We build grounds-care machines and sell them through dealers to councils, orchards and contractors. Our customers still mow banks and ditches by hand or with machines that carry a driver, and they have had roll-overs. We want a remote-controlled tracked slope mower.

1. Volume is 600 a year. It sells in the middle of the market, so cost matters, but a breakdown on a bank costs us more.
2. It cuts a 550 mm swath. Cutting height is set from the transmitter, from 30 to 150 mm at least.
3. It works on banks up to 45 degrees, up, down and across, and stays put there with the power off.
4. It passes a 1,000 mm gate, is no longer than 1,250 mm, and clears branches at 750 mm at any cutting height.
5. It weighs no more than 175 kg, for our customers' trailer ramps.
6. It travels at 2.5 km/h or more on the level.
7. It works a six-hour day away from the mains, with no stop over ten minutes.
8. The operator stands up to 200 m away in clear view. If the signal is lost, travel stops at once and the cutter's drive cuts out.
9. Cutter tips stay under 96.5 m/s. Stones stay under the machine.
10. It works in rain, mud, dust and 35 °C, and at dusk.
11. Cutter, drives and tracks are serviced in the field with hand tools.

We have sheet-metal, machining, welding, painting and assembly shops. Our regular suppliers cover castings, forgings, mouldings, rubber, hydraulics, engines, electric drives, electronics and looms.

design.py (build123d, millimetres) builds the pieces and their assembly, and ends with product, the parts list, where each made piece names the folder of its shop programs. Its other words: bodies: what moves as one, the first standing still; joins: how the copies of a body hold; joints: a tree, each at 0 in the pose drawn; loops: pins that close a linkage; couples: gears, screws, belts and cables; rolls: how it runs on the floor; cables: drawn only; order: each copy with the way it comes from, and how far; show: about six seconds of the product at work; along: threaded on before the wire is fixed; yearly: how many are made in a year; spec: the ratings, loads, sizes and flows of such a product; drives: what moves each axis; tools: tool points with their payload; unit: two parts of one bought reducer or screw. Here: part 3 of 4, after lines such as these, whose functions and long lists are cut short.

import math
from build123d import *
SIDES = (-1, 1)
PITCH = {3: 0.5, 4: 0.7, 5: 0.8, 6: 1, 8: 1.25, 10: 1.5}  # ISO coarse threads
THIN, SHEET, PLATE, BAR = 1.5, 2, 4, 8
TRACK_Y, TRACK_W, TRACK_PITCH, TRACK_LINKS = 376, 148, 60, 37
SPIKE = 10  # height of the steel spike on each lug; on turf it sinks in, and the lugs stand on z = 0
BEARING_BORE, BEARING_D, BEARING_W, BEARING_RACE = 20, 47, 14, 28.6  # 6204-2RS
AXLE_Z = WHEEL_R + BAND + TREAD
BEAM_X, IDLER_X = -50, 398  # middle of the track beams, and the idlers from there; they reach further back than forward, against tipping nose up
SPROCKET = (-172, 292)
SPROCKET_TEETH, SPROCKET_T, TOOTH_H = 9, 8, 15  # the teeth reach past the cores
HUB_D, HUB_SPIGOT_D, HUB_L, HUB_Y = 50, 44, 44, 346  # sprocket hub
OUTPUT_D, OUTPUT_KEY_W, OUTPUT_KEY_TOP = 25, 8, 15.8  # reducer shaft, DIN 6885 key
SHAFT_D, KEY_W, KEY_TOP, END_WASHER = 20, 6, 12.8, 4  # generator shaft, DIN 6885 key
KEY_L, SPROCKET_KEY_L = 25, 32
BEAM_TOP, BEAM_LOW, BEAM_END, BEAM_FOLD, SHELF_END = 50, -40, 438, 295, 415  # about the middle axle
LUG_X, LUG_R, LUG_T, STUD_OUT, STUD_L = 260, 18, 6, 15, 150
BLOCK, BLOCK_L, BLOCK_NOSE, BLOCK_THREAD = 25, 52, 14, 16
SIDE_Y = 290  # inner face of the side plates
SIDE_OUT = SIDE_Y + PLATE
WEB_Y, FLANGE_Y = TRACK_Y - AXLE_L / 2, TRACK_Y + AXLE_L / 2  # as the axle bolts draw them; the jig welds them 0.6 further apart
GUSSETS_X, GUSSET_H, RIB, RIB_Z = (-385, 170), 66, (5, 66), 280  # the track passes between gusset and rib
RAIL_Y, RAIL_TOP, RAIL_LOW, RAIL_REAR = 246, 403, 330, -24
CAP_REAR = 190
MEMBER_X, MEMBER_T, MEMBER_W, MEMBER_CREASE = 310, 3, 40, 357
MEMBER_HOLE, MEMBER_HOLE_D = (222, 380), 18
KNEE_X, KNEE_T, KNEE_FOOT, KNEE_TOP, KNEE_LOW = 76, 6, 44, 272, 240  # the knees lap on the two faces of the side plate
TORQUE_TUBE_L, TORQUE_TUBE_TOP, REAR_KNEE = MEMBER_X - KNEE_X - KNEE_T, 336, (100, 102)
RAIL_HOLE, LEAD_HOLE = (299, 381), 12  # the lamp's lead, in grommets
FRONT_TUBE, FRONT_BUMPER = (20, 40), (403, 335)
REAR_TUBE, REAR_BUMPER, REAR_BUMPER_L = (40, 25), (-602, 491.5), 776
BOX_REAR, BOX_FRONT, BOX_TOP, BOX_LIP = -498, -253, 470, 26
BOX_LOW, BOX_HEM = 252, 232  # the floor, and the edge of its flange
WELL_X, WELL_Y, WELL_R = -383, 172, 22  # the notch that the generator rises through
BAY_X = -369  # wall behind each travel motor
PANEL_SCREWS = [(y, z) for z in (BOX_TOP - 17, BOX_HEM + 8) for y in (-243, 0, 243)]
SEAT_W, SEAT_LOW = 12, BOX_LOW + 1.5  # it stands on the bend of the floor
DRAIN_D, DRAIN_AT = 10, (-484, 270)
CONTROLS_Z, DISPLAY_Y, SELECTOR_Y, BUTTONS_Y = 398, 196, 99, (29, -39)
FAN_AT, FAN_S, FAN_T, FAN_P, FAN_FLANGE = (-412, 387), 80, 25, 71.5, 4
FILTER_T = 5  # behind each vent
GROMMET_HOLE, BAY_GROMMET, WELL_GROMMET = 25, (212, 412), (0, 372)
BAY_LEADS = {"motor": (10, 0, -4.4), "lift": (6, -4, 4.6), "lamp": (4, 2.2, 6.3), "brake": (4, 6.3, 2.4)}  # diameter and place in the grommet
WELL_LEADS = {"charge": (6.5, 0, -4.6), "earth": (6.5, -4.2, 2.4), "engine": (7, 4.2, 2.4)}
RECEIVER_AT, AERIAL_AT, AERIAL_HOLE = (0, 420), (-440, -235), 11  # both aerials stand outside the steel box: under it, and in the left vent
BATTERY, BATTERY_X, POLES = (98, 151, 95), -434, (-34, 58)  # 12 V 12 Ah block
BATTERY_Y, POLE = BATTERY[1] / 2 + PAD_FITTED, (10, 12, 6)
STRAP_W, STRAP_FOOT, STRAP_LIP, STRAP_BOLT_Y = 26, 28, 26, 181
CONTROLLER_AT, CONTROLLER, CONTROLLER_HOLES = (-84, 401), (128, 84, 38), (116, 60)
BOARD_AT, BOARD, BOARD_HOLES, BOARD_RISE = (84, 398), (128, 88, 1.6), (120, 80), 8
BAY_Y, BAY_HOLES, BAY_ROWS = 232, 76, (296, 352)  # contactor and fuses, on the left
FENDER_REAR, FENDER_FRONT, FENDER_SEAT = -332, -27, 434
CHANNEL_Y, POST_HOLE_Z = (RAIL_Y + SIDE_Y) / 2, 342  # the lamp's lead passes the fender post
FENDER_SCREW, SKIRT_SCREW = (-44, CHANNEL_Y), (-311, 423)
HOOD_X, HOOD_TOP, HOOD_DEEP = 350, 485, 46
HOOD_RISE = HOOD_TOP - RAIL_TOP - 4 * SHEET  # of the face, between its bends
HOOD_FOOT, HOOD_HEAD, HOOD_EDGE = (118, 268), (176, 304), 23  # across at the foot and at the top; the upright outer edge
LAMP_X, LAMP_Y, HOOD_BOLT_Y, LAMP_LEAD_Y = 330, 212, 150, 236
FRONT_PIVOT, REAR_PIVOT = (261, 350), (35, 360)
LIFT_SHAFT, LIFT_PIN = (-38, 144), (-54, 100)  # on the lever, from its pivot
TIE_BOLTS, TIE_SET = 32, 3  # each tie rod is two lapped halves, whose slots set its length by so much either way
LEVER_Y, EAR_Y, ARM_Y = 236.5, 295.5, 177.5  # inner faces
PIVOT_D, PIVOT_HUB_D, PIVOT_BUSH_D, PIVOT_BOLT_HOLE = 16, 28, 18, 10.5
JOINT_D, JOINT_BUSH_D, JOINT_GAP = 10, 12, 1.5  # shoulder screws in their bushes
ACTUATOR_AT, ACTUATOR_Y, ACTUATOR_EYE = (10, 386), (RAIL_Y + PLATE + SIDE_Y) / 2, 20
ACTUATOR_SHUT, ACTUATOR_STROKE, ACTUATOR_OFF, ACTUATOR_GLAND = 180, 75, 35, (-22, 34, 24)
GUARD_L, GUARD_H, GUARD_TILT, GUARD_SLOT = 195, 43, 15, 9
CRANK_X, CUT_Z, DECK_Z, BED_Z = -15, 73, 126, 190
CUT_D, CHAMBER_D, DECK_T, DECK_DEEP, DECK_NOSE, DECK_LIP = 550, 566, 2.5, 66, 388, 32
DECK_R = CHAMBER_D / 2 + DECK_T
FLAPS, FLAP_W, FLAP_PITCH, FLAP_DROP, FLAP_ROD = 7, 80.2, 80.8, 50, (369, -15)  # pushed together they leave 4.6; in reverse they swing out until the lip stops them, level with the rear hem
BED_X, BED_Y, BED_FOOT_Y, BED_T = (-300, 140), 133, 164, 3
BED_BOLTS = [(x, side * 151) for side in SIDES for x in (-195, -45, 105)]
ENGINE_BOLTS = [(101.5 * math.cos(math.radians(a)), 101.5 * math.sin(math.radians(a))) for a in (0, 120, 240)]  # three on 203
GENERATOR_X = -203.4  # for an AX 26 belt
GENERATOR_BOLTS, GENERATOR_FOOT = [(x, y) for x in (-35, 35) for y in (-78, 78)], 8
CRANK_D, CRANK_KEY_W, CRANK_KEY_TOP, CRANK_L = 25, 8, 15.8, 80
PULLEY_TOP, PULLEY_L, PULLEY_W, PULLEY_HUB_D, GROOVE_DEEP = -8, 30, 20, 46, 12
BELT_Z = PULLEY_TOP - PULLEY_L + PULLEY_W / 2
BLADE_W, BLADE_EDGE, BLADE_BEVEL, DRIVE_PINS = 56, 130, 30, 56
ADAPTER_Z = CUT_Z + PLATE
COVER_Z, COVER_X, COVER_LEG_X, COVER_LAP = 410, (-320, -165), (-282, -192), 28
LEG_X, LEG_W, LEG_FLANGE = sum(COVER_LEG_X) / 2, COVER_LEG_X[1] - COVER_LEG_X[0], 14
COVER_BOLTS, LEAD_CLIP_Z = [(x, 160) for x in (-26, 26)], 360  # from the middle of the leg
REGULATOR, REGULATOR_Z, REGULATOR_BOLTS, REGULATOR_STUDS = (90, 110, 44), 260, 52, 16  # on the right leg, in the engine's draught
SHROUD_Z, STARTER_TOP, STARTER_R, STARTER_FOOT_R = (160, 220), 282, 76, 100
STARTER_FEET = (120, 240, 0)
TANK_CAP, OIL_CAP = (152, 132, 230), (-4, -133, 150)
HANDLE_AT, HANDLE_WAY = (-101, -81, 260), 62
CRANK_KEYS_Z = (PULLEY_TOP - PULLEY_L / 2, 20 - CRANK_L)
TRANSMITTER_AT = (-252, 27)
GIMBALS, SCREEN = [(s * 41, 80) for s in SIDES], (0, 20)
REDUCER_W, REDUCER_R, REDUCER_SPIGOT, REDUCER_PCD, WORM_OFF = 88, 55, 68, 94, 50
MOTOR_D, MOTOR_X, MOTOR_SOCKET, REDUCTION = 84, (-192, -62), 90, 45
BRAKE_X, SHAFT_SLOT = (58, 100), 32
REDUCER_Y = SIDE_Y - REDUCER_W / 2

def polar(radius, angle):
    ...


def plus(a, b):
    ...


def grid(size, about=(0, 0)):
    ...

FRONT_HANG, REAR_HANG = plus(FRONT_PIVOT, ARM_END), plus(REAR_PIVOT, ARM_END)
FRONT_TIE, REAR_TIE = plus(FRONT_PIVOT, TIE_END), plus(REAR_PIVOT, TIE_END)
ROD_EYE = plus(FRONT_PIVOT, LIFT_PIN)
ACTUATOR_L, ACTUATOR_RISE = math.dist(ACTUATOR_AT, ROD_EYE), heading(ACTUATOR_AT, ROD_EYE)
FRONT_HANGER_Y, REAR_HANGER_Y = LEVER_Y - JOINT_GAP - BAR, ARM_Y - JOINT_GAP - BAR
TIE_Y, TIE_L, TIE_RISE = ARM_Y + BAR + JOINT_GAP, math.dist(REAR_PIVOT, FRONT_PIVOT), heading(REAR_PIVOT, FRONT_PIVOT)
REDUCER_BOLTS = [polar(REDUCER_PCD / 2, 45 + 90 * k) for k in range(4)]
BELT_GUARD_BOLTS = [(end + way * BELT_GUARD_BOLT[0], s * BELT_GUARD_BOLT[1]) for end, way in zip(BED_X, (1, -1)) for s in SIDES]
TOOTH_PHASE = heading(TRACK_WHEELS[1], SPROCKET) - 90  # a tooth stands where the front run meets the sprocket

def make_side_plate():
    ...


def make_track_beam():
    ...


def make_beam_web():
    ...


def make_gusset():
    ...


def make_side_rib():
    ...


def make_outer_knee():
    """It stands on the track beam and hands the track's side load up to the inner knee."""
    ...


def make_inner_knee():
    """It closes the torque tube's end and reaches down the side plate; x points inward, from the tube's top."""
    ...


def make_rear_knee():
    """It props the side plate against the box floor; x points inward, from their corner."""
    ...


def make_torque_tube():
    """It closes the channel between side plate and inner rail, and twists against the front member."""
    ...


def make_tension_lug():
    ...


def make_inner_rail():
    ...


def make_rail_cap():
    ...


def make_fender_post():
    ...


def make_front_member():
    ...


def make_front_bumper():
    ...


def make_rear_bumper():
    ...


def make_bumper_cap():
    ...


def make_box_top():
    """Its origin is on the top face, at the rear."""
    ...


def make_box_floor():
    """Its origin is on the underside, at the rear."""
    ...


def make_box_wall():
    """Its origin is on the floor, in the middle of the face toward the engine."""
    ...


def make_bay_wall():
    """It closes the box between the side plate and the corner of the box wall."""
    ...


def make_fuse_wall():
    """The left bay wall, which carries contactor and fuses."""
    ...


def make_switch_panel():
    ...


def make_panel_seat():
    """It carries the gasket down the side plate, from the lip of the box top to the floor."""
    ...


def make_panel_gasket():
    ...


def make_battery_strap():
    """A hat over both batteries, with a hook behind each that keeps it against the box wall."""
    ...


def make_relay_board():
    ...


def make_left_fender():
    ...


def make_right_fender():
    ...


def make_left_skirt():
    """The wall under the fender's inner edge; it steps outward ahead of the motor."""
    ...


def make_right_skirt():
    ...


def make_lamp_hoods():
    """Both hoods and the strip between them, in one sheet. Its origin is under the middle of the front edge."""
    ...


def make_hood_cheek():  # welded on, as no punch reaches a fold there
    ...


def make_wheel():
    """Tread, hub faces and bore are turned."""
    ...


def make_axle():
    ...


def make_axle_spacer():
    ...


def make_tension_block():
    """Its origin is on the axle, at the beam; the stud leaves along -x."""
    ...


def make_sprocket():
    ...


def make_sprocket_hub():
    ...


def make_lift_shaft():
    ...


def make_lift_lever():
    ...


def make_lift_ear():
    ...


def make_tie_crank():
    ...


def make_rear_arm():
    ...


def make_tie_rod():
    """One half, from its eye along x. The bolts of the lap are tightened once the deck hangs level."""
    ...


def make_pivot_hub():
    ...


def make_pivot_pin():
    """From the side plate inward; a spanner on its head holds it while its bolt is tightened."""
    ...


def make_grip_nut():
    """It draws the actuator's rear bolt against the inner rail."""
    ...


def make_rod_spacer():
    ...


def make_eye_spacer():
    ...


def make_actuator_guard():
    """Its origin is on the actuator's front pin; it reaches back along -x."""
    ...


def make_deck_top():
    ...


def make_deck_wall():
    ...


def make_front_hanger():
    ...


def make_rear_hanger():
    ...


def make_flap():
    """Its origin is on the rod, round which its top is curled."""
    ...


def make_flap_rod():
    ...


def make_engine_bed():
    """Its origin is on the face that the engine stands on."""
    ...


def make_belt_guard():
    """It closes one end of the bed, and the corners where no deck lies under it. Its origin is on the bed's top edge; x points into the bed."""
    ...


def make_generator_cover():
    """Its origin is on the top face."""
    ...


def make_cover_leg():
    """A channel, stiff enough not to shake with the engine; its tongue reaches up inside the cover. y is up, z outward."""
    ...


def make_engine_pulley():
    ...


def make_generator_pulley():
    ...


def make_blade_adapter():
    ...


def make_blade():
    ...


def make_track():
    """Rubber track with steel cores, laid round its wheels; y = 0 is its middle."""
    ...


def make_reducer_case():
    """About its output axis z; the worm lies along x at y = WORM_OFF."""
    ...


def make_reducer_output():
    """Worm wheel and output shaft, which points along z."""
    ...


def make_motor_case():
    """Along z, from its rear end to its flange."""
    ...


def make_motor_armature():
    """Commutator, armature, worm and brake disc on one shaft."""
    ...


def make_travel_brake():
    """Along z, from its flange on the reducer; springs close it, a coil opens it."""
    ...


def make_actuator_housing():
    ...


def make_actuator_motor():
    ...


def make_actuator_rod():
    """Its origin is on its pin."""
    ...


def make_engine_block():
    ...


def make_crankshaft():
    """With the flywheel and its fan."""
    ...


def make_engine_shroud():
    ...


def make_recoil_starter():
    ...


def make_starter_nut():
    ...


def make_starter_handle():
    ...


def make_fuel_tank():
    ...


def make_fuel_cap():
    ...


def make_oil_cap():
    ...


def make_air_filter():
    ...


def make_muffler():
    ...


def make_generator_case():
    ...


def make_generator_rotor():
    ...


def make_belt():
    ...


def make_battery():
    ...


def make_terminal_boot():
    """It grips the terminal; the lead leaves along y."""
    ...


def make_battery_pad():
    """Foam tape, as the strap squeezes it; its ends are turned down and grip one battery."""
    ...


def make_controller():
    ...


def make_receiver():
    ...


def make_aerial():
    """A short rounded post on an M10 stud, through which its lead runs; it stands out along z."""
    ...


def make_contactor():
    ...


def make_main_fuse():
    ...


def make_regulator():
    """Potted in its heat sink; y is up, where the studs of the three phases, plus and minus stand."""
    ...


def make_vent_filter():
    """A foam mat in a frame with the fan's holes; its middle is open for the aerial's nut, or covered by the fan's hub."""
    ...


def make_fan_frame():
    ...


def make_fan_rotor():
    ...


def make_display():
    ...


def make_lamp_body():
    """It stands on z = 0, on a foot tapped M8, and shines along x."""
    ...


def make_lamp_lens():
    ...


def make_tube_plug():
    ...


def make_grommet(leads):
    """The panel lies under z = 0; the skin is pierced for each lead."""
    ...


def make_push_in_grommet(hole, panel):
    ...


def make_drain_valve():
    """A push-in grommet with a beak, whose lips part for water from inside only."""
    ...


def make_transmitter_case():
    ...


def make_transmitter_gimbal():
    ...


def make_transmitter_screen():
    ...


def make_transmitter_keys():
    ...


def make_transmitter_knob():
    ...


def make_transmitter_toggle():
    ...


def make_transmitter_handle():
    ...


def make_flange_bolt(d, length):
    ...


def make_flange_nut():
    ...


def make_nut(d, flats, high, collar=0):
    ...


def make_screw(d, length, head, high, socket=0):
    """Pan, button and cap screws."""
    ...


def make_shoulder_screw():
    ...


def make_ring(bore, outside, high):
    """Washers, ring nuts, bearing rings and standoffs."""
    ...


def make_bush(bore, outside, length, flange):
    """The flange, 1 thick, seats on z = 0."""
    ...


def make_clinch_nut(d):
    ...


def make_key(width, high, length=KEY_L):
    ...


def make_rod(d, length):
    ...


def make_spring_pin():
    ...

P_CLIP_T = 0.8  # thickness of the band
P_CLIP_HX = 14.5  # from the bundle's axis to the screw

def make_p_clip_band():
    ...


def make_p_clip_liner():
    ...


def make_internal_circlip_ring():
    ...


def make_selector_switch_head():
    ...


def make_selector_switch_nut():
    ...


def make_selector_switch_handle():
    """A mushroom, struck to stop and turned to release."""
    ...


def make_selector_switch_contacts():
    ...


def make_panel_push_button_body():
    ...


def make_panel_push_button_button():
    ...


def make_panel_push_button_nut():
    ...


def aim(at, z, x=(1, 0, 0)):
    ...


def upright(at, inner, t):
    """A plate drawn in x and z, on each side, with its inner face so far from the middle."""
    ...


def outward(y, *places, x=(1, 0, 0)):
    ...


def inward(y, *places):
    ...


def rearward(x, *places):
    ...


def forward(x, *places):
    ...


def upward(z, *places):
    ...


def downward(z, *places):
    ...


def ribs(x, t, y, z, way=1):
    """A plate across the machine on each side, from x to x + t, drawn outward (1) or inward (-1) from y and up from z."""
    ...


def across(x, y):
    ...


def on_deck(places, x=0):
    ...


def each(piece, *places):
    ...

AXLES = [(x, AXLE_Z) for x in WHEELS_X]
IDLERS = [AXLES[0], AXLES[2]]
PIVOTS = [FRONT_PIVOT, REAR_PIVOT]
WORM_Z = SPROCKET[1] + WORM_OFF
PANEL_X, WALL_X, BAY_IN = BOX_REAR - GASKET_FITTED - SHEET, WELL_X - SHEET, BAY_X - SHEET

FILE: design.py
FLOOR_Z, HOOD_Z = BOX_LOW + SHEET, RAIL_TOP + SHEET
FLAP_AT = plus((CRANK_X, DECK_Z), FLAP_ROD)
GENERATOR_AT = CRANK_X + GENERATOR_X
CONTACTOR_AT, FUSE_AT = [(BAY_Y, z) for z in BAY_ROWS]
REGULATOR_X = CRANK_X + LEG_X
POLE_X, INNER_POLE, OUTER_POLE = BATTERY_X + POLES[0], BATTERY_Y - POLES[1], BATTERY_Y + POLES[1]
UNIT_SCREWS = grid(CONTROLLER_HOLES, CONTROLLER_AT), [(y + a * BAY_HOLES / 2, z) for y, z in (CONTACTOR_AT, FUSE_AT) for a in SIDES]
COVER_SCREWS, LEAD_CLIP = [(CRANK_X + LEG_X + x, z) for x, z in COVER_BOLTS], (CRANK_X + LEG_X, LEAD_CLIP_Z)
BUTTONS = [(y, CONTROLS_Z) for y in BUTTONS_Y]
ROD_WAY = (math.cos(math.radians(ACTUATOR_RISE)), 0, math.sin(math.radians(ACTUATOR_RISE)))

if __name__ == "__main__":
    tooth = (math.cos(math.radians(TOOTH_PHASE)), 0, math.sin(math.radians(TOOTH_PHASE)))
    ends = [(e, s) for e in SIDES for s in SIDES]
    beams = [Location((BEAM_X, s * SIDE_OUT, AXLE_Z), (0, 0, 90 - 90 * s)) for s in SIDES]
    faces = [(FLANGE_Y + PLATE, 1), (WEB_Y - PLATE, -1)]  # of the beam, with a tensioner on each
    blocks = [aim((BEAM_X + e * IDLER_X, s * y, AXLE_Z), (0, s * out, 0), (e, 0, 0)) for y, out in faces for e, s in ends]
    studs = lambda x, way: [aim((BEAM_X + e * x, s * (y + out * STUD_OUT), AXLE_Z), (e * way, 0, 0), (0, 0, 1)) for y, out in faces for e, s in ends]
    outputs = outward(REDUCER_Y, SPROCKET, x=tooth)
    motors = forward(SPROCKET[0] + MOTOR_X[0], *[(s * REDUCER_Y, WORM_Z) for s in SIDES])
    clip = aim((LEAD_CLIP[0], BED_Y, LEAD_CLIP[1] - P_CLIP_HX), (0, -1, 0), (0, 0, 1))
    tie_halves = [place * Rot(0, 0, TIE_RISE + turn) for at, y, turn in ((REAR_TIE, TIE_Y, 0), (FRONT_TIE, TIE_Y + BAR, 180)) for place in upright(at, y, BAR)]
    tie_bolts = [plus(REAR_TIE, polar((TIE_L + s * TIE_BOLTS) / 2, TIE_RISE)) for s in SIDES]
    vent_screws = grid((FAN_P, FAN_P), FAN_AT)
    actuators = [aim((ACTUATOR_AT[0], s * ACTUATOR_Y, ACTUATOR_AT[1]), ROD_WAY, (0, 1, 0)) for s in SIDES]
    deck, engine, generator = Pos(CRANK_X, 0, DECK_Z), Pos(CRANK_X, 0, BED_Z), Pos(GENERATOR_AT, 0, BED_Z)
    in_keyway = lambda d, deep, z: aim((d / 2 - deep, 0, z), (1, 0, 0), (0, 0, 1))
    radio = aim((*TRANSMITTER_AT, COVER_Z), (-1, 0, 0), (0, -1, 0))
    fan = aim((FAN_AT[0], FILTER_T - SIDE_Y, FAN_AT[1]), (0, 1, 0))
    selector, = rearward(PANEL_X, (SELECTOR_Y, CONTROLS_Z))
    controller, = rearward(WALL_X, CONTROLLER_AT)
    lamps = upward(HOOD_Z, *across(LAMP_X, LAMP_Y))
    lean = HOOD_HEAD[0] - HOOD_FOOT[0]
    cheeks = [aim((HOOD_X - HOOD_DEEP / 2, s * HOOD_FOOT[0], RAIL_TOP + 2 * SHEET), (0, -s * HOOD_RISE, lean), (0, s * lean, HOOD_RISE)) for s in SIDES]
    assembly = Compound(children=[
        *each(make_side_plate(), upright((0, 0), SIDE_Y, PLATE)),  # Side plate
        *each(make_track_beam(), beams),  # Track beam
        *each(make_beam_web(), upright((BEAM_X, AXLE_Z), WEB_Y - PLATE, PLATE)),  # Beam web
        *each(make_gusset(), *[ribs(x - PLATE / 2, PLATE, SIDE_OUT, AXLE_Z + BEAM_TOP) for x in GUSSETS_X]),  # Gusset
        *each(make_side_rib(), *[ribs(x - PLATE / 2, PLATE, SIDE_OUT, RIB_Z) for x in GUSSETS_X]),  # Side rib
        *each(make_outer_knee(), ribs(KNEE_X, KNEE_T, SIDE_OUT, AXLE_Z + BEAM_TOP)),  # Outer knee
        *each(make_inner_knee(), ribs(KNEE_X, KNEE_T, SIDE_Y, TORQUE_TUBE_TOP, -1)),  # Inner knee
        *each(make_rear_knee(), ribs(BAY_X - 3, PLATE, SIDE_Y, BOX_LOW, -1)),  # Rear knee
        *each(make_torque_tube(), upward(TORQUE_TUBE_TOP - REAR_TUBE[1] / 2, *across(KNEE_X + KNEE_T, SIDE_Y - REAR_TUBE[0] / 2))),  # Torque tube
        *each(make_tension_lug(), *[ribs(BEAM_X + e * LUG_X - LUG_T / 2, LUG_T, y, AXLE_Z, out) for y, out in faces for e in SIDES]),  # Tension lug
        *each(make_inner_rail(), upright((0, 0), RAIL_Y, PLATE)),  # Inner rail
        *each(make_rail_cap(), upward(RAIL_TOP - PLATE, *across((CAP_REAR + MEMBER_X) / 2, (RAIL_Y + PLATE + SIDE_Y) / 2))),  # Rail cap
        *each(make_fender_post(), upward(FENDER_SEAT, *across(RAIL_REAR, CHANNEL_Y))),  # Fender post
        Pos(MEMBER_X, 0, RAIL_TOP) * make_front_member(),  # Front member-1
        Pos(FRONT_BUMPER[0], 0, FRONT_BUMPER[1]) * make_front_bumper(),  # Front bumper-1
        Pos(REAR_BUMPER[0], 0, REAR_BUMPER[1]) * make_rear_bumper(),  # Rear bumper-1
        *each(make_bumper_cap(), upright(REAR_BUMPER, REAR_BUMPER_L / 2, PLATE)),  # Bumper cap
        Pos(BOX_REAR, 0, BOX_TOP) * make_box_top(),  # Box top-1
        Pos(BOX_REAR, 0, BOX_LOW) * make_box_floor(),  # Box floor-1
        Pos(WELL_X, 0, FLOOR_Z) * make_box_wall(),  # Box wall-1
        *each(make_bay_wall(), rearward(BAY_X, (0, 0))),  # Bay wall
        *each(make_fuse_wall(), forward(BAY_IN, (0, 0))),  # Fuse wall
        *each(make_switch_panel(), forward(PANEL_X, (0, 0))),  # Switch panel
        *each(make_panel_seat(), forward(BOX_REAR, *[(s * (SIDE_Y - SEAT_W / 2), SEAT_LOW) for s in SIDES])),  # Panel seat
        *each(make_panel_gasket(), forward(PANEL_X + SHEET, (0, 0))),  # Panel gasket
        Pos() * make_right_fender(),  # Right fender-1
        Pos() * make_left_fender(),  # Left fender-1
        Pos() * make_right_skirt(),  # Right skirt-1
        Pos() * make_left_skirt(),  # Left skirt-1
        Pos(HOOD_X, 0, RAIL_TOP) * make_lamp_hoods(),  # Lamp hoods-1

        *each(make_hood_cheek(), cheeks),  # Hood cheek
        *each(make_lamp_body(), lamps),  # Lamp
        *each(make_lamp_lens(), lamps),  # Lamp lens

        *each(make_track(), upward(0, *across(0, TRACK_Y))),  # Track
        *each(make_wheel(), outward(TRACK_Y, *AXLES)),  # Wheel
        *each(make_ring(BEARING_RACE + 0.2, BEARING_D, BEARING_W), outward(TRACK_Y - BEARING_W, *AXLES), outward(TRACK_Y, *AXLES)),  # Bearing outer ring
        *each(make_ring(BEARING_BORE, BEARING_RACE, BEARING_W), outward(TRACK_Y - BEARING_W, *AXLES), outward(TRACK_Y, *AXLES)),  # Bearing inner ring
        *each(make_internal_circlip_ring(), outward(TRACK_Y + BEARING_W, *AXLES)),  # Wheel circlip
        *each(make_axle(), outward(WEB_Y, *AXLES)),  # Axle
        *each(make_axle_spacer(), outward(TRACK_Y + BEARING_W, *AXLES)),  # Axle spacer
        *each(make_tension_block(), blocks),  # Tension block
        *each(make_rod(10, STUD_L), studs(IDLER_X + BLOCK_NOSE - BLOCK_L + BLOCK_THREAD - 1, 1)),  # Tension stud
        *each(make_nut(10, 16, 8.4), studs(LUG_X + LUG_T / 2, 1), studs(LUG_X - LUG_T / 2, -1)),  # Tension nut
        *each(make_reducer_case(), upright(SPROCKET, REDUCER_Y, 0)),  # Reducer case
        *each(make_reducer_output(), outputs),  # Reducer output
        *each(make_motor_case(), motors),  # Travel motor
        *each(make_motor_armature(), motors),  # Motor armature
        *each(make_travel_brake(), [m * Pos(0, 0, BRAKE_X[0] - MOTOR_X[0]) for m in motors]),  # Travel brake
        *each(make_sprocket_hub(), outward(HUB_Y, SPROCKET, x=tooth)),  # Sprocket hub
        *each(make_sprocket(), outward(TRACK_Y - SPROCKET_T / 2, SPROCKET, x=tooth)),  # Sprocket

        Pos(FRONT_PIVOT[0] + LIFT_SHAFT[0], 0, FRONT_PIVOT[1] + LIFT_SHAFT[1]) * Rot(90, 0, 0) * make_lift_shaft(),  # Lift shaft-1
        *each(make_tube_plug(), outward(EAR_Y + BAR, plus(FRONT_PIVOT, LIFT_SHAFT))),  # Tube plug
        *each(make_lift_lever(), upright(FRONT_PIVOT, LEVER_Y, BAR)),  # Lift lever
        *each(make_lift_ear(), upright(FRONT_PIVOT, EAR_Y, BAR)),  # Lift ear
        *each(make_tie_crank(), upright(FRONT_PIVOT, ARM_Y + BAR, BAR)),  # Tie crank
        *each(make_rear_arm(), upright(REAR_PIVOT, ARM_Y, BAR)),  # Rear arm
        *each(make_pivot_hub(), outward(ARM_Y, *PIVOTS)),  # Pivot hub
        *each(make_bush(PIVOT_D, PIVOT_BUSH_D, 12, 24), outward(LEVER_Y + BAR, *PIVOTS), inward(ARM_Y, *PIVOTS)),  # Pivot bush
        *each(make_pivot_pin(), inward(SIDE_Y, *PIVOTS)),  # Pivot pin
        *each(make_tie_rod(), tie_halves),  # Tie rod
        *each(make_flange_bolt(8, 25), outward(TIE_Y + 2 * BAR, *tie_bolts)),  # Tie bolt
        *each(make_bush(JOINT_D, JOINT_BUSH_D, 7, 18), inward(LEVER_Y, FRONT_HANG), inward(ARM_Y, REAR_HANG), inward(TIE_Y + BAR, FRONT_TIE), inward(TIE_Y, REAR_TIE)),  # Link bush
        *each(make_shoulder_screw(), outward(FRONT_HANGER_Y + BAR, FRONT_HANG), outward(REAR_HANGER_Y + BAR, REAR_HANG), outward(ARM_Y + 2 * BAR, FRONT_TIE), outward(ARM_Y + BAR, REAR_TIE)),  # Shoulder screw
        *each(make_nut(8, 13, 4), inward(FRONT_HANGER_Y, FRONT_HANG), inward(REAR_HANGER_Y, REAR_HANG), inward(ARM_Y + BAR, FRONT_TIE), inward(ARM_Y, REAR_TIE)),  # Link nut
        *each(make_actuator_housing(), actuators),  # Actuator housing
        *each(make_actuator_motor(), [a * Pos(0, ACTUATOR_OFF, 42) for a in actuators]),  # Actuator motor
        *each(make_actuator_rod(), [a * Pos(0, 0, ACTUATOR_L) for a in actuators]),  # Actuator rod
        *each(make_flange_bolt(8, 65), outward(SIDE_OUT, ACTUATOR_AT)),  # Actuator bolt
        *each(make_grip_nut(), inward(RAIL_Y, ACTUATOR_AT)),  # Grip nut
        *each(make_eye_spacer(), outward(RAIL_Y + PLATE, ACTUATOR_AT), inward(SIDE_Y, ACTUATOR_AT)),  # Eye spacer
        *each(make_rod_spacer(), outward(LEVER_Y + BAR, ROD_EYE), inward(EAR_Y, ROD_EYE)),  # Rod spacer
        *each(make_actuator_guard(), [Location((ROD_EYE[0], s * ACTUATOR_Y, ROD_EYE[1]), (0, GUARD_TILT, 0)) for s in SIDES]),  # Actuator guard
        *each(make_flange_bolt(8, 80), outward(EAR_Y + BAR + THIN, ROD_EYE)),  # Rod bolt

        deck * make_deck_top(),  # Deck top-1
        deck * make_deck_wall(),  # Deck wall-1
        *each(make_front_hanger(), upright((FRONT_HANG[0], DECK_Z), FRONT_HANGER_Y, BAR)),  # Front hanger
        *each(make_rear_hanger(), upright((REAR_HANG[0], DECK_Z), REAR_HANGER_Y, BAR)),  # Rear hanger
        *each(make_flap(), upward(FLAP_AT[1], *[(FLAP_AT[0], (k - FLAPS // 2) * FLAP_PITCH) for k in range(FLAPS)])),  # Flap
        aim((FLAP_AT[0], -CHAMBER_D / 2, FLAP_AT[1]), (0, 1, 0)) * make_flap_rod(),  # Flap rod-1
        engine * make_engine_bed(),  # Engine bed-1
        *each(make_belt_guard(), [engine * Pos(x, 0, 0) * Rot(0, 0, turn) for x, turn in zip(BED_X, (0, 180))]),  # Belt guard
        Pos(CRANK_X, 0, COVER_Z) * make_generator_cover(),  # Generator cover-1
        *each(make_cover_leg(), [aim((CRANK_X + LEG_X, s * BED_Y, 0), (0, s, 0), (-s, 0, 0)) for s in SIDES]),  # Cover leg
        clip * make_p_clip_band(),  # Lead clip-1
        clip * make_p_clip_liner(),  # Lead clip liner-1
        aim((REGULATOR_X, -BED_Y, REGULATOR_Z), (0, 1, 0), (-1, 0, 0)) * make_regulator(),  # Regulator-1
        engine * make_engine_block(),  # Engine block-1
        engine * make_crankshaft(),  # Crankshaft-1
        engine * make_engine_shroud(),  # Engine shroud-1
        engine * make_recoil_starter(),  # Recoil starter-1
        *each(make_starter_nut(), [engine * Pos(*polar(STARTER_FOOT_R - 2, a), SHROUD_Z[1] + 11) for a in STARTER_FEET]),  # Starter nut
        engine * Location(HANDLE_AT, (0, 0, HANDLE_WAY)) * make_starter_handle(),  # Starter handle-1
        engine * make_fuel_tank(),  # Fuel tank-1
        engine * Pos(*TANK_CAP) * make_fuel_cap(),  # Fuel cap-1
        engine * Pos(*OIL_CAP) * make_oil_cap(),  # Oil cap-1
        engine * make_air_filter(),  # Air filter-1
        engine * make_muffler(),  # Muffler-1
        generator * make_generator_case(),  # Generator-1
        generator * make_generator_rotor(),  # Generator rotor-1
        engine * Pos(0, 0, PULLEY_TOP - PULLEY_L) * make_engine_pulley(),  # Engine pulley-1
        generator * Pos(0, 0, PULLEY_TOP - PULLEY_L) * make_generator_pulley(),  # Generator pulley-1
        engine * Pos(0, 0, BELT_Z) * make_belt(),  # Belt-1
        Pos(CRANK_X, 0, ADAPTER_Z) * make_blade_adapter(),  # Blade adapter-1
        *each(make_spring_pin(), upward(ADAPTER_Z - PLATE, *on_deck([(s * DRIVE_PINS / 2, 0) for s in SIDES]))),  # Drive pin
        Pos(CRANK_X, 0, CUT_Z) * make_blade(),  # Blade-1
        *each(make_ring(10.5, 34, 3), downward(CUT_Z, (CRANK_X, 0))),  # Blade washer
        *each(make_key(CRANK_KEY_W, 7), [engine * in_keyway(CRANK_D, 4, z) for z in CRANK_KEYS_Z]),  # Crank key
        *each(make_key(OUTPUT_KEY_W, 7, SPROCKET_KEY_L), [o * in_keyway(OUTPUT_D, 4, HUB_Y + HUB_L / 2 - REDUCER_Y) for o in outputs]),  # Sprocket key
        generator * in_keyway(SHAFT_D, 3.5, PULLEY_TOP - 14) * make_key(KEY_W, KEY_W),  # Generator key-1
        *each(make_ring(8.4, 34, END_WASHER), outward(HUB_Y + HUB_L, SPROCKET), downward(BED_Z + PULLEY_TOP - PULLEY_L, (GENERATOR_AT, 0))),  # End washer

        radio * make_transmitter_case(),  # Transmitter-1
        *each(make_transmitter_gimbal(), [radio * Pos(*p) for p in GIMBALS]),  # Transmitter stick
        radio * Pos(*SCREEN, 3) * make_transmitter_screen(),  # Transmitter screen-1
        *each(make_transmitter_keys(), [radio * Pos(s * 41, SCREEN[1], 3) for s in SIDES]),  # Transmitter keys
        *each(make_transmitter_knob(), [radio * Pos(s * 9, 110, 3) for s in SIDES]),  # Transmitter knob
        *each(make_transmitter_toggle(), [radio * Pos(s * 48, 120, -1) for s in SIDES], [radio * aim((s * 68.5, 131, -22), (s * 18, 21, 0), (0, 0, 1)) for s in SIDES]),  # Transmitter toggle
        radio * Pos(0, 112, -46) * make_transmitter_handle(),  # Transmitter handle-1

        *each(make_battery(), upward(FLOOR_Z, *across(BATTERY_X, BATTERY_Y))),  # Battery
        Pos(BATTERY_X, 0, FLOOR_Z) * make_battery_strap(),  # Battery strap-1
        *each(make_battery_pad(), upward(FLOOR_Z, *across(BATTERY_X, BATTERY_Y))),  # Battery pad
        *each(make_terminal_boot(), [Pos(POLE_X, s * y, FLOOR_Z + BATTERY[2]) * Rot(0, 0, 90 - 90 * s * out) for y, out in ((INNER_POLE, -1), (OUTER_POLE, 1)) for s in SIDES]),  # Terminal boot
        controller * make_controller(),  # Motor controller-1
        *each(make_receiver(), rearward(WALL_X, RECEIVER_AT)),  # Receiver
        *each(make_aerial(), downward(BOX_LOW, AERIAL_AT), outward(SIDE_OUT, FAN_AT)[1:]),  # Aerial
        *each(make_nut(10, 16, 5), upward(FLOOR_Z, AERIAL_AT), inward(SIDE_Y, FAN_AT)[1:]),  # Aerial nut
        *each(make_relay_board(), rearward(WALL_X - BOARD_RISE, BOARD_AT)),  # Relay board
        *each(make_contactor(), rearward(BAY_IN, CONTACTOR_AT)),  # Contactor
        *each(make_main_fuse(), rearward(BAY_IN, FUSE_AT)),  # Main fuse
        fan * make_fan_frame(),  # Fan-1
        fan * make_fan_rotor(),  # Fan rotor-1
        *each(make_vent_filter(), inward(SIDE_Y, FAN_AT)),  # Vent filter
        selector * make_selector_switch_head(),  # Main switch-1
        selector * make_selector_switch_handle(),  # Main switch knob-1
        selector * make_selector_switch_nut(),  # Main switch nut-1
        selector * make_selector_switch_contacts(),  # Main switch contacts-1
        *each(make_panel_push_button_body(), rearward(PANEL_X, *BUTTONS)),  # Button body
        *each(make_panel_push_button_button(), rearward(PANEL_X, *BUTTONS)),  # Button
        *each(make_panel_push_button_nut(), rearward(PANEL_X, *BUTTONS)),  # Button nut
        *each(make_display(), rearward(PANEL_X, (DISPLAY_Y, CONTROLS_Z))),  # Display
        *each(make_grommet(BAY_LEADS), rearward(BAY_IN, (-BAY_GROMMET[0], BAY_GROMMET[1])), forward(BAY_X, BAY_GROMMET)),  # Bay grommet
        *each(make_grommet(WELL_LEADS), forward(WELL_X, WELL_GROMMET)),  # Well grommet
        *each(make_push_in_grommet(LEAD_HOLE, PLATE), forward(RAIL_REAR, *[(s * CHANNEL_Y, POST_HOLE_Z) for s in SIDES]), inward(RAIL_Y, RAIL_HOLE)),  # Rail grommet
        *each(make_push_in_grommet(LEAD_HOLE, MEMBER_T), upward(RAIL_TOP, *across(LAMP_X, LAMP_LEAD_Y))),  # Lamp grommet
        *each(make_push_in_grommet(MEMBER_HOLE_D, MEMBER_T), forward(MEMBER_X + MEMBER_T, *[(s * MEMBER_HOLE[0], MEMBER_HOLE[1]) for s in SIDES])),  # Member grommet
        *each(make_drain_valve(), downward(BOX_LOW, *across(*DRAIN_AT))),  # Drain valve

        *each(make_flange_bolt(10, 20), inward(WEB_Y - PLATE, AXLES[1]), outward(FLANGE_Y + PLATE, AXLES[1]), outward(SIDE_OUT, *PIVOTS)),  # Bolt M10x20
        *each(make_flange_bolt(10, 50), outward(FLANGE_Y + PLATE + BLOCK, *IDLERS), inward(WEB_Y - PLATE - BLOCK, *IDLERS)),  # Bolt M10x50
        *each(make_flange_bolt(10, 60), downward(CUT_Z - 3, (CRANK_X, 0))),  # Blade bolt
        *each(make_flange_bolt(8, 20), outward(HUB_Y + HUB_L + END_WASHER, SPROCKET), downward(BED_Z + PULLEY_TOP - PULLEY_L - END_WASHER, (GENERATOR_AT, 0))),  # End bolt
        *each(make_flange_bolt(8, 20), outward(SIDE_OUT, *[plus(SPROCKET, p) for p in REDUCER_BOLTS])),  # Reducer bolt
        *each(make_flange_bolt(8, 20), downward(BED_Z - BED_T, *on_deck(ENGINE_BOLTS)), upward(BED_Z + GENERATOR_FOOT, *on_deck(GENERATOR_BOLTS, GENERATOR_X))),  # Engine bolt
        *each(make_flange_bolt(8, 16), downward(DECK_Z - DECK_T, *on_deck(BED_BOLTS)), downward(RAIL_TOP - MEMBER_T, *across(LAMP_X, HOOD_BOLT_Y), *across(LAMP_X, LAMP_Y))),  # Bolt M8x16
        *each(make_flange_nut(), upward(DECK_Z + BED_T, *on_deck(BED_BOLTS)), upward(HOOD_Z, *across(LAMP_X, HOOD_BOLT_Y)), downward(BED_Z - BED_T, *on_deck(GENERATOR_BOLTS, GENERATOR_X)), inward(TIE_Y, *tie_bolts)),  # Flange nut
        *each(make_nut(8, 13, 6.8, 2.4), inward(LEVER_Y - THIN, ROD_EYE)),  # Lock nut
        *each(make_screw(5, 12, 9.5, 2.75, 3), outward(DECK_R, FLAP_AT)),  # Flap screw
        *each(make_screw(5, 12, 9.5, 2.75, 3), outward(BED_Y + SHEET, LEAD_CLIP)[1:]),  # Clip screw
        *each(make_nut(5, 8, 4.7, 1.5), inward(BED_Y - 2 * P_CLIP_T - 0.2, LEAD_CLIP)[1:]),  # Clip nut
        *each(make_flange_bolt(6, 10), outward(BED_Y + SHEET, *COVER_SCREWS), downward(BOX_LOW, *across(BATTERY_X, STRAP_BOLT_Y)), upward(BED_Z + THIN, *on_deck(BELT_GUARD_BOLTS))),  # Bolt M6x10
        *each(make_flange_bolt(6, 12), outward(BED_Y + SHEET, *[(REGULATOR_X + s * REGULATOR_BOLTS / 2, REGULATOR_Z) for s in SIDES])[::2]),  # Regulator bolt
        *each(make_ring(6.4, 18, 1.6), upward(FENDER_SEAT + SHEET, *across(*FENDER_SCREW)), inward(WELL_Y - SHEET, SKIRT_SCREW)),  # Fender washer
        *each(make_screw(6, 12, 10.5, 3.3, 4), upward(FENDER_SEAT + SHEET + 1.6, *across(*FENDER_SCREW)), inward(WELL_Y - SHEET - 1.6, SKIRT_SCREW)),  # Fender screw
        *each(make_clinch_nut(6), outward(WELL_Y + SHEET, SKIRT_SCREW), upward(FLOOR_Z + SHEET, *across(BATTERY_X, STRAP_BOLT_Y)), downward(FENDER_SEAT - PLATE, *across(*FENDER_SCREW)), inward(BED_Y - BED_T, *COVER_SCREWS), downward(BED_Z - BED_T, *on_deck(BELT_GUARD_BOLTS))),  # Clinch nut M6
        *each(make_screw(5, 10, 9.5, 3.7), rearward(PANEL_X, *PANEL_SCREWS)),  # Panel screw
        *each(make_clinch_nut(5), forward(BOX_REAR + SHEET, *PANEL_SCREWS)),  # Clinch nut M5
        *each(make_screw(4, 10, 8, 3.1), rearward(WALL_X - 4, *UNIT_SCREWS[0]), rearward(BAY_IN - 4, *UNIT_SCREWS[1])),  # Unit screw
        *each(make_clinch_nut(4), forward(WELL_X, *UNIT_SCREWS[0]), forward(BAY_X, *UNIT_SCREWS[1])),  # Clinch nut M4
        *each(make_screw(4, 40, 8, 3.1), outward(SIDE_OUT, *vent_screws)[::2]),  # Fan screw
        *each(make_screw(4, 16, 8, 3.1), outward(SIDE_OUT, *vent_screws)[1::2]),  # Filter screw
        *each(make_nut(4, 7, 3.2, 1.8), inward(SIDE_Y - FILTER_T - FAN_T, *vent_screws)[::2], inward(SIDE_Y - FILTER_T, *vent_screws)[1::2]),  # Fan nut
        *each(make_ring(3, 4.2, BOARD_RISE + SHEET), rearward(WELL_X, *grid(BOARD_HOLES, BOARD_AT))),  # Standoff
        *each(make_screw(3, 6, 5.6, 2.4), rearward(WALL_X - BOARD_RISE - BOARD[2], *grid(BOARD_HOLES, BOARD_AT))),  # Board screw
    ])


# The product
TEAL, BLACK, ZINC = "#0fa3bd paint", "black paint", "zinc steel"
S235, S355, DC01, TURNING = "mild steel S235", "structural steel S355", "steel DC01", "free-cutting steel 11SMnPb30"
ENGINE = "petrol engine 224 cc, sold as 9 hp: 4.4 kW net at the 3200 rpm that its governor is sealed to, 14 N m; vertical 25 mm shaft, 24 V electric and recoil start, fuel cut-off valve, 1.5 l tank"
GEARMOTOR = f"brushed DC motor 24 V 500 W 3000 rpm with thermal switch, worm reducer size 50, {REDUCTION}:1, shaft {OUTPUT_D}, and 4 N m spring brake"
ACTUATOR = "electric linear actuator 24 V, 1500 N, 6 mm/s, stroke 75, with end switches and position potentiometer"
GENERATOR = "permanent-magnet generator 28 V 1500 W, shaft 20"
BEARING = "BEARING 6204-2RS, sealed deep-groove ball bearing 20 x 47 x 14"
RADIO = "radio transmitter 2.4 GHz, 8 channels, twin stick"
SELECTOR = "emergency stop button 22 mm, red mushroom 40 on a yellow collar 60, latching, turned to release, 1 NC + 1 NO"
BUTTON = "panel push button 19 mm, momentary, flush, 5 A"
P_CLIP = "P-clip 15 mm, band 12 wide, rubber-lined steel, M5"
FAN, LAMP = "axial fan 80 x 80 x 25 with brushless motor, 24 V 2.4 W, 64 m3/h", "LED work lamp 24 V 10 W, IP67, foot tapped M8"


def made(name, material, finish, **more):
    return {name: {"folder": name.lower().replace(" ", "_"), "material": material, "finish": finish, **more}}


def bought(name, what, material=None, finish=None, grams=None, **more):
    return {name: {"bought": what, **{k: v for k, v in dict(material=material, finish=finish, grams=grams).items() if v}, **more}}


def thread(male, d, start, end, pitch=None):
    return {"male": male, "d": d, "pitch": pitch or PITCH[d], "from": list(start), "to": list(end)}


def tapped(d, places, z0, z1):
    return [thread(False, d, (*p, z0), (*p, z1)) for p in places]


def flange_bolt(name, d, length, grams, finish=ZINC):
    return bought(name, f"hex flange bolt M{d} x {length}, class 8.8, DIN 6921", "steel, class 8.8", finish, grams, threads=[thread(True, d, (0, 0, -max(1, length - 36)), (0, 0, -length))])


def grommet(name, size, grams):
    return bought(name, "rubber grommet" + size, "rubber", "black rubber", grams, flexible=True)


def of(name, *numbers):
    return [f"{name}-{n}" for n in numbers or (1,)]


def upto(name, last, first=1):
    return of(name, *range(first, last + 1))


def both(name):
    return upto(name, 2)


def joined(how, firsts, seconds):
    return [[a, b, how] for a, b in zip(firsts, seconds * len(firsts))]


def put(copies, way=None, travel=40, **more):
    return {"put": copies, **({"from": list(way), "travel": travel} if way else {}), **more}


def from_sides(copies, way=1, travel=40):
    """Right and left copies in turn, each from outside (1) or from the middle (-1)."""
    return [put(copies[k::2], (0, s * way, 0), travel) for k, s in enumerate(SIDES)]


def hinge(name, on, moves, at, axis=(0, 1, 0), **more):
    return {"name": name, "type": "hinge", "on": on, "moves": moves, "at": list(at), "axis": list(axis), **more}


def side_on(at, y):
    return [at[0], y, at[1]]


def lever_turn(length):
    """Degrees that the lift lever turns forward when the actuators measure that length."""
    crank, base = math.hypot(*LIFT_PIN), math.dist(FRONT_PIVOT, ACTUATOR_AT)
    opening = lambda c: math.degrees(math.acos((crank**2 + base**2 - c**2) / (2 * crank * base)))
    return opening(length) - opening(ACTUATOR_L)


ABOVE, BELOW, AHEAD, BEHIND, LEFT, RIGHT = (0, 0, 1), (0, 0, -1), (1, 0, 0), (-1, 0, 0), (0, 1, 0), (0, -1, 0)
HANDS = [(1, "right", -1), (2, "left", 1)]
WHEELS = [(2 * k + n, f"{side} {what}", s, at) for k, (what, at) in enumerate(zip(("rear idler", "road wheel", "front idler"), AXLES)) for n, side, s in HANDS]
STROKE = [ACTUATOR_SHUT - ACTUATOR_L, ACTUATOR_SHUT + ACTUATOR_STROKE - ACTUATOR_L]
ENGINE_PARTS = [*of("Engine block"), *of("Engine shroud"), *of("Recoil starter"), *upto("Starter nut", 3), *of("Starter handle"), *of("Fuel tank"), *of("Fuel cap"), *of("Oil cap"),
                *of("Air filter"), *of("Muffler")]
BAY_WALLS = [*of("Bay wall"), *of("Fuse wall")]
RADIO_PARTS = [*of("Transmitter"), *both("Transmitter stick"), *of("Transmitter screen"), *both("Transmitter keys"), *both("Transmitter knob"), *upto("Transmitter toggle", 4),
               *of("Transmitter handle")]

pieces = {
    **made("Side plate", S355, TEAL), **made("Track beam", S235, TEAL), **made("Beam web", S235, TEAL), **made("Gusset", S235, TEAL),
    **made("Side rib", S235, TEAL), **made("Outer knee", S355, TEAL), **made("Inner knee", S355, TEAL), **made("Rear knee", S235, TEAL), **made("Torque tube", S235, TEAL),
    **made("Tension lug", S235, TEAL), **made("Inner rail", S235, TEAL), **made("Rail cap", S235, TEAL), **made("Fender post", S235, TEAL),
    **made("Front member", S235, TEAL), **made("Front bumper", S235, TEAL), **made("Rear bumper", S235, TEAL), **made("Bumper cap", S235, TEAL),
    **made("Box top", DC01, TEAL), **made("Box floor", DC01, TEAL), **made("Box wall", DC01, TEAL), **made("Bay wall", DC01, TEAL), **made("Fuse wall", DC01, TEAL),
    **made("Switch panel", DC01, TEAL), **made("Panel seat", DC01, TEAL), **made("Panel gasket", "foam", "black rubber"),  # closed-cell EPDM, self-adhesive
    **made("Right fender", DC01, TEAL), **made("Left fender", DC01, TEAL), **made("Right skirt", DC01, TEAL), **made("Left skirt", DC01, TEAL),
    **made("Lamp hoods", DC01, BLACK), **made("Hood cheek", DC01, BLACK), **made("Battery strap", DC01, BLACK), **made("Relay board", "FR4", "green"),
    **made("Wheel", "cast iron", BLACK), **made("Axle", TURNING, ZINC), **made("Axle spacer", S235, ZINC), **made("Tension block", S235, "blackened steel"),
    **made("Sprocket", S355, BLACK), **made("Sprocket hub", S235, BLACK),
    **made("Lift shaft", S355, BLACK), **made("Lift lever", S355, BLACK), **made("Lift ear", S355, BLACK), **made("Tie crank", S355, BLACK), **made("Rear arm", S355, BLACK),
    **made("Tie rod", S355, BLACK), **made("Pivot hub", S235, BLACK), **made("Pivot pin", "steel C45", ZINC), **made("Grip nut", TURNING, "blackened steel"),
    **made("Eye spacer", TURNING, ZINC), **made("Rod spacer", TURNING, ZINC), **made("Actuator guard", DC01, BLACK),
    **made("Deck top", S235, BLACK), **made("Deck wall", S235, BLACK), **made("Front hanger", S355, BLACK), **made("Rear hanger", S355, BLACK),
    **made("Flap", DC01, BLACK), **made("Flap rod", S235, ZINC), **made("Engine bed", S235, BLACK), **made("Generator cover", DC01, BLACK),
    **made("Cover leg", DC01, BLACK), **made("Belt guard", DC01, BLACK),
    **made("Engine pulley", TURNING, ZINC), **made("Generator pulley", TURNING, ZINC), **made("Blade adapter", "steel C45", ZINC),
    **made("Blade", "alloy steel 42CrMo4", BLACK),

    **bought("Track", f"rubber track {TRACK_W} x {TRACK_PITCH} x {TRACK_LINKS}, steel cores and cords, with a screw-in steel spike {SPIKE} high in each lug", "rubber", "black rubber", 10100, flexible=True),
    **bought("Reducer case", GEARMOTOR, "aluminium", "dark grey paint", 2000,
             threads=[t for s in SIDES for t in tapped(8, REDUCER_BOLTS, s * REDUCER_W / 2, s * (REDUCER_W / 2 - 18))]),
    **bought("Reducer output", GEARMOTOR, "steel and bronze", "bright steel", 1600, threads=tapped(8, [(0, 0)], HUB_Y + HUB_L - 1 - REDUCER_Y, HUB_Y + HUB_L - 25 - REDUCER_Y)),
    **bought("Travel motor", GEARMOTOR, "steel", BLACK, 1900), **bought("Motor armature", GEARMOTOR, "steel and copper", "copper", 1300),
    **bought("Travel brake", GEARMOTOR, "steel", ZINC, 900),
    **bought("Actuator housing", ACTUATOR, "aluminium", "aluminium", 430), **bought("Actuator motor", ACTUATOR, "steel", "bright steel", 280),
    **bought("Actuator rod", ACTUATOR, "stainless steel", "chrome", 240),
    **bought("Engine block", ENGINE, "aluminium", "dark grey paint", 8300, threads=tapped(8, ENGINE_BOLTS, 0, 20)),
    **bought("Crankshaft", ENGINE, "steel", "blackened steel", 4400, threads=tapped(10, [(0, 0)], -CRANK_L, 30 - CRANK_L)),
    **bought("Engine shroud", ENGINE, "PP", "black plastic", 500), **bought("Recoil starter", ENGINE, "steel", BLACK, 600), **bought("Starter nut", ENGINE, "steel", ZINC, 4),
    **bought("Starter handle", ENGINE, "PP", "black plastic", 40), **bought("Fuel tank", ENGINE, "HDPE", "black plastic", 350),
    **bought("Fuel cap", ENGINE, "HDPE", "black plastic", 25), **bought("Oil cap", ENGINE, "PA6", "black plastic", 25),
    **bought("Air filter", ENGINE, "PP", "black plastic", 350), **bought("Muffler", ENGINE, "steel", "dark grey paint", 900),
    **bought("Generator", GENERATOR, "aluminium", "aluminium", 2700),
    **bought("Generator rotor", GENERATOR, "steel", "bright steel", 1600, threads=tapped(8, [(0, 0)], PULLEY_TOP - PULLEY_L + 1, PULLEY_TOP - PULLEY_L + 25)),
    **bought("Belt", "V-belt AX 26, cogged, 13 x 8, inside length 660", "rubber", "black rubber", 73, flexible=True),
    **bought("Transmitter", RADIO, "ABS", "light grey plastic", 420), **bought("Transmitter stick", RADIO, "ABS", "black plastic", 25),
    **bought("Transmitter screen", RADIO, "glass", "black plastic", 8), **bought("Transmitter keys", RADIO, "silicone", "#2a8fc0 plastic", 2),
    **bought("Transmitter knob", RADIO, "ABS", "black plastic", 2), **bought("Transmitter toggle", RADIO, "steel", "chrome", 4),

    **bought("Transmitter handle", RADIO, "steel", "chrome", 22),
    **bought("Battery", "sealed lead traction battery 12 V 12 Ah, M5 terminals", "lead in ABS", "black plastic", 3600),
    **bought("Battery pad", "self-adhesive EPDM foam tape 25 x 10, 200 long", "foam", "black rubber", 6, flexible=True),
    **bought("Terminal boot", "insulating boot for an M5 battery terminal", "rubber", "black rubber", 2, flexible=True),
    **bought("Motor controller", "dual H-bridge motor controller 24 V, 2 x 40 A, current limit set to 2 x 45 A, RC pulse input, two brake outputs, two thermal switch inputs", "aluminium", "aluminium", 420),
    **bought("Receiver", "radio receiver 2.4 GHz, 8 channels, 5 V, two aerial inputs, serial output, with fail-safe", "ABS", "black plastic", 15),
    **bought("Aerial", "low-profile aerial 2.4 GHz, IP67, M10 stud, with pigtail", "ABS", "black plastic", 18, threads=[thread(True, 10, (0, 0, 0), (0, 0, -13))]), **bought("Aerial nut", "ISO4035 M10"),
    **bought("Contactor", "DC contactor 24 V coil, 150 A", "PA6", "black plastic", 400),
    **bought("Main fuse", "fuse block 32 V with a common battery stud: bolt-down fuses of 100 A and 80 A, blade fuse of 15 A", "PA6", "red plastic", 130),
    **bought("Regulator", "three-phase MOSFET rectifier and charge regulator 28 V 55 A, potted in a finned heat sink, IP67", "aluminium", "aluminium", 750,
             threads=tapped(6, [(s * REGULATOR_BOLTS / 2, 0) for s in SIDES], 0, 12)),
    **bought("Fan", FAN, "PBT", "black plastic", 44), **bought("Fan rotor", FAN, "PBT", "black plastic", 30),
    **bought("Vent filter", "fan filter 80 x 80 x 5, washable foam mat in a frame", "PP", "black plastic", 12),
    **bought("Main switch", SELECTOR, "pa6", "#f5c400 plastic", 30, threads=[thread(True, 22, (0, 0, -2), (0, 0, -16), 1.5)]),
    **bought("Main switch knob", SELECTOR, "pa6", "red plastic", 20), **bought("Main switch contacts", SELECTOR, "pa6", "grey plastic", 31),
    **bought("Main switch nut", SELECTOR, "pa6", "grey plastic", 2.5, threads=[thread(False, 22, (0, 0, -2), (0, 0, -6.87), 1.5)]),
    **bought("Button body", BUTTON, "stainless steel 304", "stainless steel", 21.6, threads=[thread(True, 19, (0, 0, 0), (0, 0, -16), 1)]),
    **bought("Button", BUTTON, "stainless steel 304", "stainless steel", 3.6),
    **bought("Button nut", BUTTON, "nickel brass", "nickel", 4.2, threads=[thread(False, 19, (0, 0, -2), (0, 0, -5), 1)]),
    **bought("Display", "snap-in battery voltmeter 24 V, 57 x 24 cut-out", "ABS", "black plastic", 20),
    **bought("Lamp", LAMP, "aluminium", BLACK, 160, threads=tapped(8, [(0, 0)], 0, 14)), **bought("Lamp lens", LAMP, "PC", "clear", 9),
    **bought("Tube plug", "ribbed plug for round tube 22 x 3", "LDPE", "black plastic", 2),
    **grommet("Bay grommet", ", blind, for a 25 mm hole, 25 x 19, 2 mm panel", 3.3), **grommet("Well grommet", ", blind, for a 25 mm hole, 25 x 19, 2 mm panel", 3.3),
    **grommet("Rail grommet", ", push-in, for a 12 mm hole, 12 x 8, 4 mm panel", 0.9), **grommet("Lamp grommet", ", push-in, for a 12 mm hole, 12 x 8, 3 mm panel", 0.8),
    **grommet("Member grommet", ", push-in, for an 18 mm hole, 18 x 14, 3 mm panel", 1.2), **grommet("Drain valve", " with duckbill valve, push-in, for a 10 mm hole, 2 mm panel", 0.8),
    **bought("Lead clip", P_CLIP, "zinc steel", ZINC, 6.6), **bought("Lead clip liner", P_CLIP, "rubber", "black rubber", 1.6, flexible=True),

    **bought("Bearing outer ring", BEARING, "bearing steel", "bright steel", 72), **bought("Bearing inner ring", BEARING, "bearing steel", "bright steel", 34),
    **bought("Wheel circlip", "bore circlip DIN 472 47 x 1.75, groove 49.5 x 1.85", "spring steel", "blackened spring steel", 6.5),
    **bought("Pivot bush", "flanged plain bush 16 x 18 x 12, flange 24, plastic", "filled pa6 with solid lubricant", "dark grey plastic", 1.2),
    **bought("Link bush", "flanged plain bush 10 x 12 x 7, flange 18, plastic", "filled pa6 with solid lubricant", "dark grey plastic", 0.6),
    **bought("Shoulder screw", "shoulder screw 10 x 10, M8, ISO 7379, 12.9", "alloy steel 12.9", "blackened steel", 20.4, threads=[thread(True, 8, (0, 0, -2.8), (0, 0, -13))]),
    **bought("Crank key", "parallel key DIN6885 A 8 x 7 x 25, steel C45", "steel C45", "bright steel", 10),
    **bought("Generator key", "parallel key DIN6885 A 6 x 6 x 25, steel C45", "steel C45", "bright steel", 6.7),
    **bought("Sprocket key", "parallel key DIN6885 A 8 x 7 x 32, steel C45", "steel C45", "bright steel", 13.3),
    **bought("Drive pin", "slotted spring pin ISO 13337 4 x 14, light duty, 8 kN", "spring steel", "blackened spring steel", 0.56),
    **bought("Tension stud", f"ROD M10x{STUD_L}", finish="blackened steel"), **bought("Tension nut", "ISO4032 M10", finish="blackened steel"),
    **bought("Link nut", "ISO4035 M8"), **bought("Lock nut", "ISO7040 M8"), **bought("Fan nut", "ISO10511 M4"), **bought("Clip nut", "ISO7040 M5"),
    **bought("Flange nut", "serrated flange nut M8, class 8, zinc plated, DIN 6923", "steel, class 8", ZINC, 7.9, threads=tapped(8, [(0, 0)], 0, 8)),
    **bought("Blade washer", "heavy washer 10.5 x 34 x 3", "steel", ZINC, 19), **bought("End washer", "heavy washer 8.4 x 34 x 4", "steel", ZINC, 27),
    **bought("Fender washer", "large washer ISO 7093 M6 x 18", "steel", ZINC, 2.8),
    **flange_bolt("Bolt M10x20", 10, 20, 29, "blackened steel"), **flange_bolt("Bolt M10x50", 10, 50, 46, "blackened steel"), **flange_bolt("Rod bolt", 8, 80, 40, "blackened steel"),
    **flange_bolt("Actuator bolt", 8, 65, 34, "blackened steel"), **flange_bolt("End bolt", 8, 20, 17), **flange_bolt("Reducer bolt", 8, 20, 17), **flange_bolt("Engine bolt", 8, 20, 17),
    **flange_bolt("Tie bolt", 8, 25, 19), **flange_bolt("Regulator bolt", 6, 12, 7.4),
    **flange_bolt("Bolt M8x16", 8, 16, 16), **flange_bolt("Bolt M6x10", 6, 10, 7), **flange_bolt("Blade bolt", 10, 60, 52), **bought("Clip screw", "ISO7380 M5x12"),
    **bought("Flap screw", "ISO7380 M5x12"), **bought("Fender screw", "ISO7380 M6x12", finish="blackened steel"), **bought("Panel screw", "ISO7045 M5x10"), **bought("Unit screw", "ISO7045 M4x10"),
    **bought("Fan screw", "ISO7045 M4x40"), **bought("Filter screw", "ISO7045 M4x16"), **bought("Board screw", "ISO7045 M3x6"), **bought("Standoff", "STANDOFF M3x10"),
    **bought("Clinch nut M4", "CLINCH M4"), **bought("Clinch nut M5", "CLINCH M5"), **bought("Clinch nut M6", "CLINCH M6"),
}

bodies = {
    "chassis": [],
    **{f"{side} sprocket": [c for name in ("Reducer output", "Sprocket hub", "Sprocket", "Sprocket key", "End washer", "End bolt") for c in of(name, n)] for n, side, _ in HANDS},
    **{f"{side} armature": of("Motor armature", n) for n, side, _ in HANDS},
    **{name: [*of("Wheel", n), *of("Bearing outer ring", n, n + 6), *of("Wheel circlip", n)] for n, name, _, _ in WHEELS},
    "lift lever": [*of("Lift shaft"), *both("Tube plug"), *both("Lift lever"), *both("Lift ear"), *both("Tie crank"), *both("Pivot hub"), *of("Pivot bush", 1, 2, 5, 6), *both("Link bush"),
                   *of("Shoulder screw", 5, 6), *of("Link nut", 5, 6), *upto("Rod spacer", 4), *both("Actuator guard"), *both("Rod bolt"), *both("Lock nut")],
    **{f"{side} rear arm": [*of("Rear arm", n), *of("Pivot hub", n + 2), *of("Pivot bush", n + 2, n + 6), *of("Link bush", n + 2), *of("Shoulder screw", n + 6), *of("Link nut", n + 6)]
       for n, side, _ in HANDS},
    **{f"{side} tie rod": [*of("Tie rod", n, n + 2), *of("Link bush", n + 4, n + 6), *of("Tie bolt", n, n + 2), *of("Flange nut", n + 12, n + 14)] for n, side, _ in HANDS},
    **{f"{side} actuator": [*of("Actuator housing", n), *of("Actuator motor", n)] for n, side, _ in HANDS},
    **{f"{side} actuator rod": of("Actuator rod", n) for n, side, _ in HANDS},
    "deck": [*of("Deck top"), *of("Deck wall"), *both("Front hanger"), *both("Rear hanger"), *of("Flap rod"), *both("Flap screw"), *upto("Shoulder screw", 4), *upto("Link nut", 4),
             *of("Engine bed"), *upto("Bolt M8x16", 6), *upto("Flange nut", 6), *upto("Flange nut", 12, 9), *upto("Engine bolt", 7), *ENGINE_PARTS, *of("Generator"), *of("Belt"),
             *of("Generator cover"), *both("Cover leg"), *upto("Bolt M6x10", 4), *upto("Clinch nut M6", 14, 7), *both("Belt guard"), *upto("Bolt M6x10", 10, 7),
             *of("Regulator"), *both("Regulator bolt"), *of("Lead clip"), *of("Lead clip liner"), *of("Clip screw"), *of("Clip nut"), *RADIO_PARTS],
    "blade": [*of("Crankshaft"), *both("Crank key"), *of("Engine pulley"), *of("Blade adapter"), *both("Drive pin"), *of("Blade"), *of("Blade washer"), *of("Blade bolt")],
    "generator rotor": [*of("Generator rotor"), *of("Generator pulley"), *of("Generator key"), *of("End washer", 3), *of("End bolt", 3)],
    **{f"flap {k}": of("Flap", k) for k in range(1, FLAPS + 1)},
    "fan rotor": of("Fan rotor"), "main switch knob": of("Main switch knob"), "lamp button": of("Button", 1), "start button": of("Button", 2),
}

joins = [  # welds are MAG; each screw that has no lock nut or serrated nut is set with thread locker
    *joined("weld", [*both("Track beam"), *upto("Gusset", 4), *upto("Side rib", 4), *both("Rail cap"), *both("Fender post"), *BAY_WALLS, *both("Panel seat")], both("Side plate")),
    *joined("weld", [*both("Outer knee"), *both("Inner knee"), *both("Rear knee"), *both("Torque tube")], both("Side plate")),
    *joined("weld", [*both("Beam web"), *upto("Gusset", 4), *both("Outer knee"), *upto("Tension lug", 4)], both("Track beam")), *joined("weld", upto("Tension lug", 8, 5), both("Beam web")),
    *joined("weld", [*both("Rail cap"), *both("Fender post"), *both("Torque tube")], both("Inner rail")), *joined("weld", both("Inner knee"), both("Torque tube")),
    *joined("weld", [*both("Rear knee"), *both("Panel seat")], of("Box floor")),
    *joined("weld", both("Inner rail"), of("Front member")), *joined("weld", both("Bumper cap"), of("Rear bumper")),
    *[[f"{name}-1", plate, "weld"] for name in ("Front member", "Front bumper", "Rear bumper", "Box top", "Box floor") for plate in both("Side plate")],
    *joined("weld", [*of("Box top"), *of("Box floor"), *BAY_WALLS], of("Box wall")),
    ["Right skirt-1", "Right fender-1", "weld"], ["Left skirt-1", "Left fender-1", "weld"], *joined("weld", both("Sprocket"), both("Sprocket hub")),
    *joined("weld", [*both("Lift lever"), *both("Lift ear")], of("Lift shaft")), *joined("weld", [*both("Lift lever"), *both("Tie crank")], both("Pivot hub")),
    *joined("weld", both("Rear arm"), of("Pivot hub", 3, 4)), *joined("weld", [*of("Deck wall"), *both("Front hanger"), *both("Rear hanger")], of("Deck top")),
    *joined("weld", both("Cover leg"), of("Generator cover")), *joined("weld", both("Hood cheek"), of("Lamp hoods")),
    *joined("press", upto("Bearing outer ring", 12), upto("Wheel", 6)), *joined("snap", upto("Wheel circlip", 6), upto("Wheel", 6)),
    *joined("press", upto("Pivot bush", 8), upto("Pivot hub", 4)), *joined("press", upto("Link bush", 8), [*both("Lift lever"), *both("Rear arm"), *of("Tie rod", 3, 4, 1, 2)]),
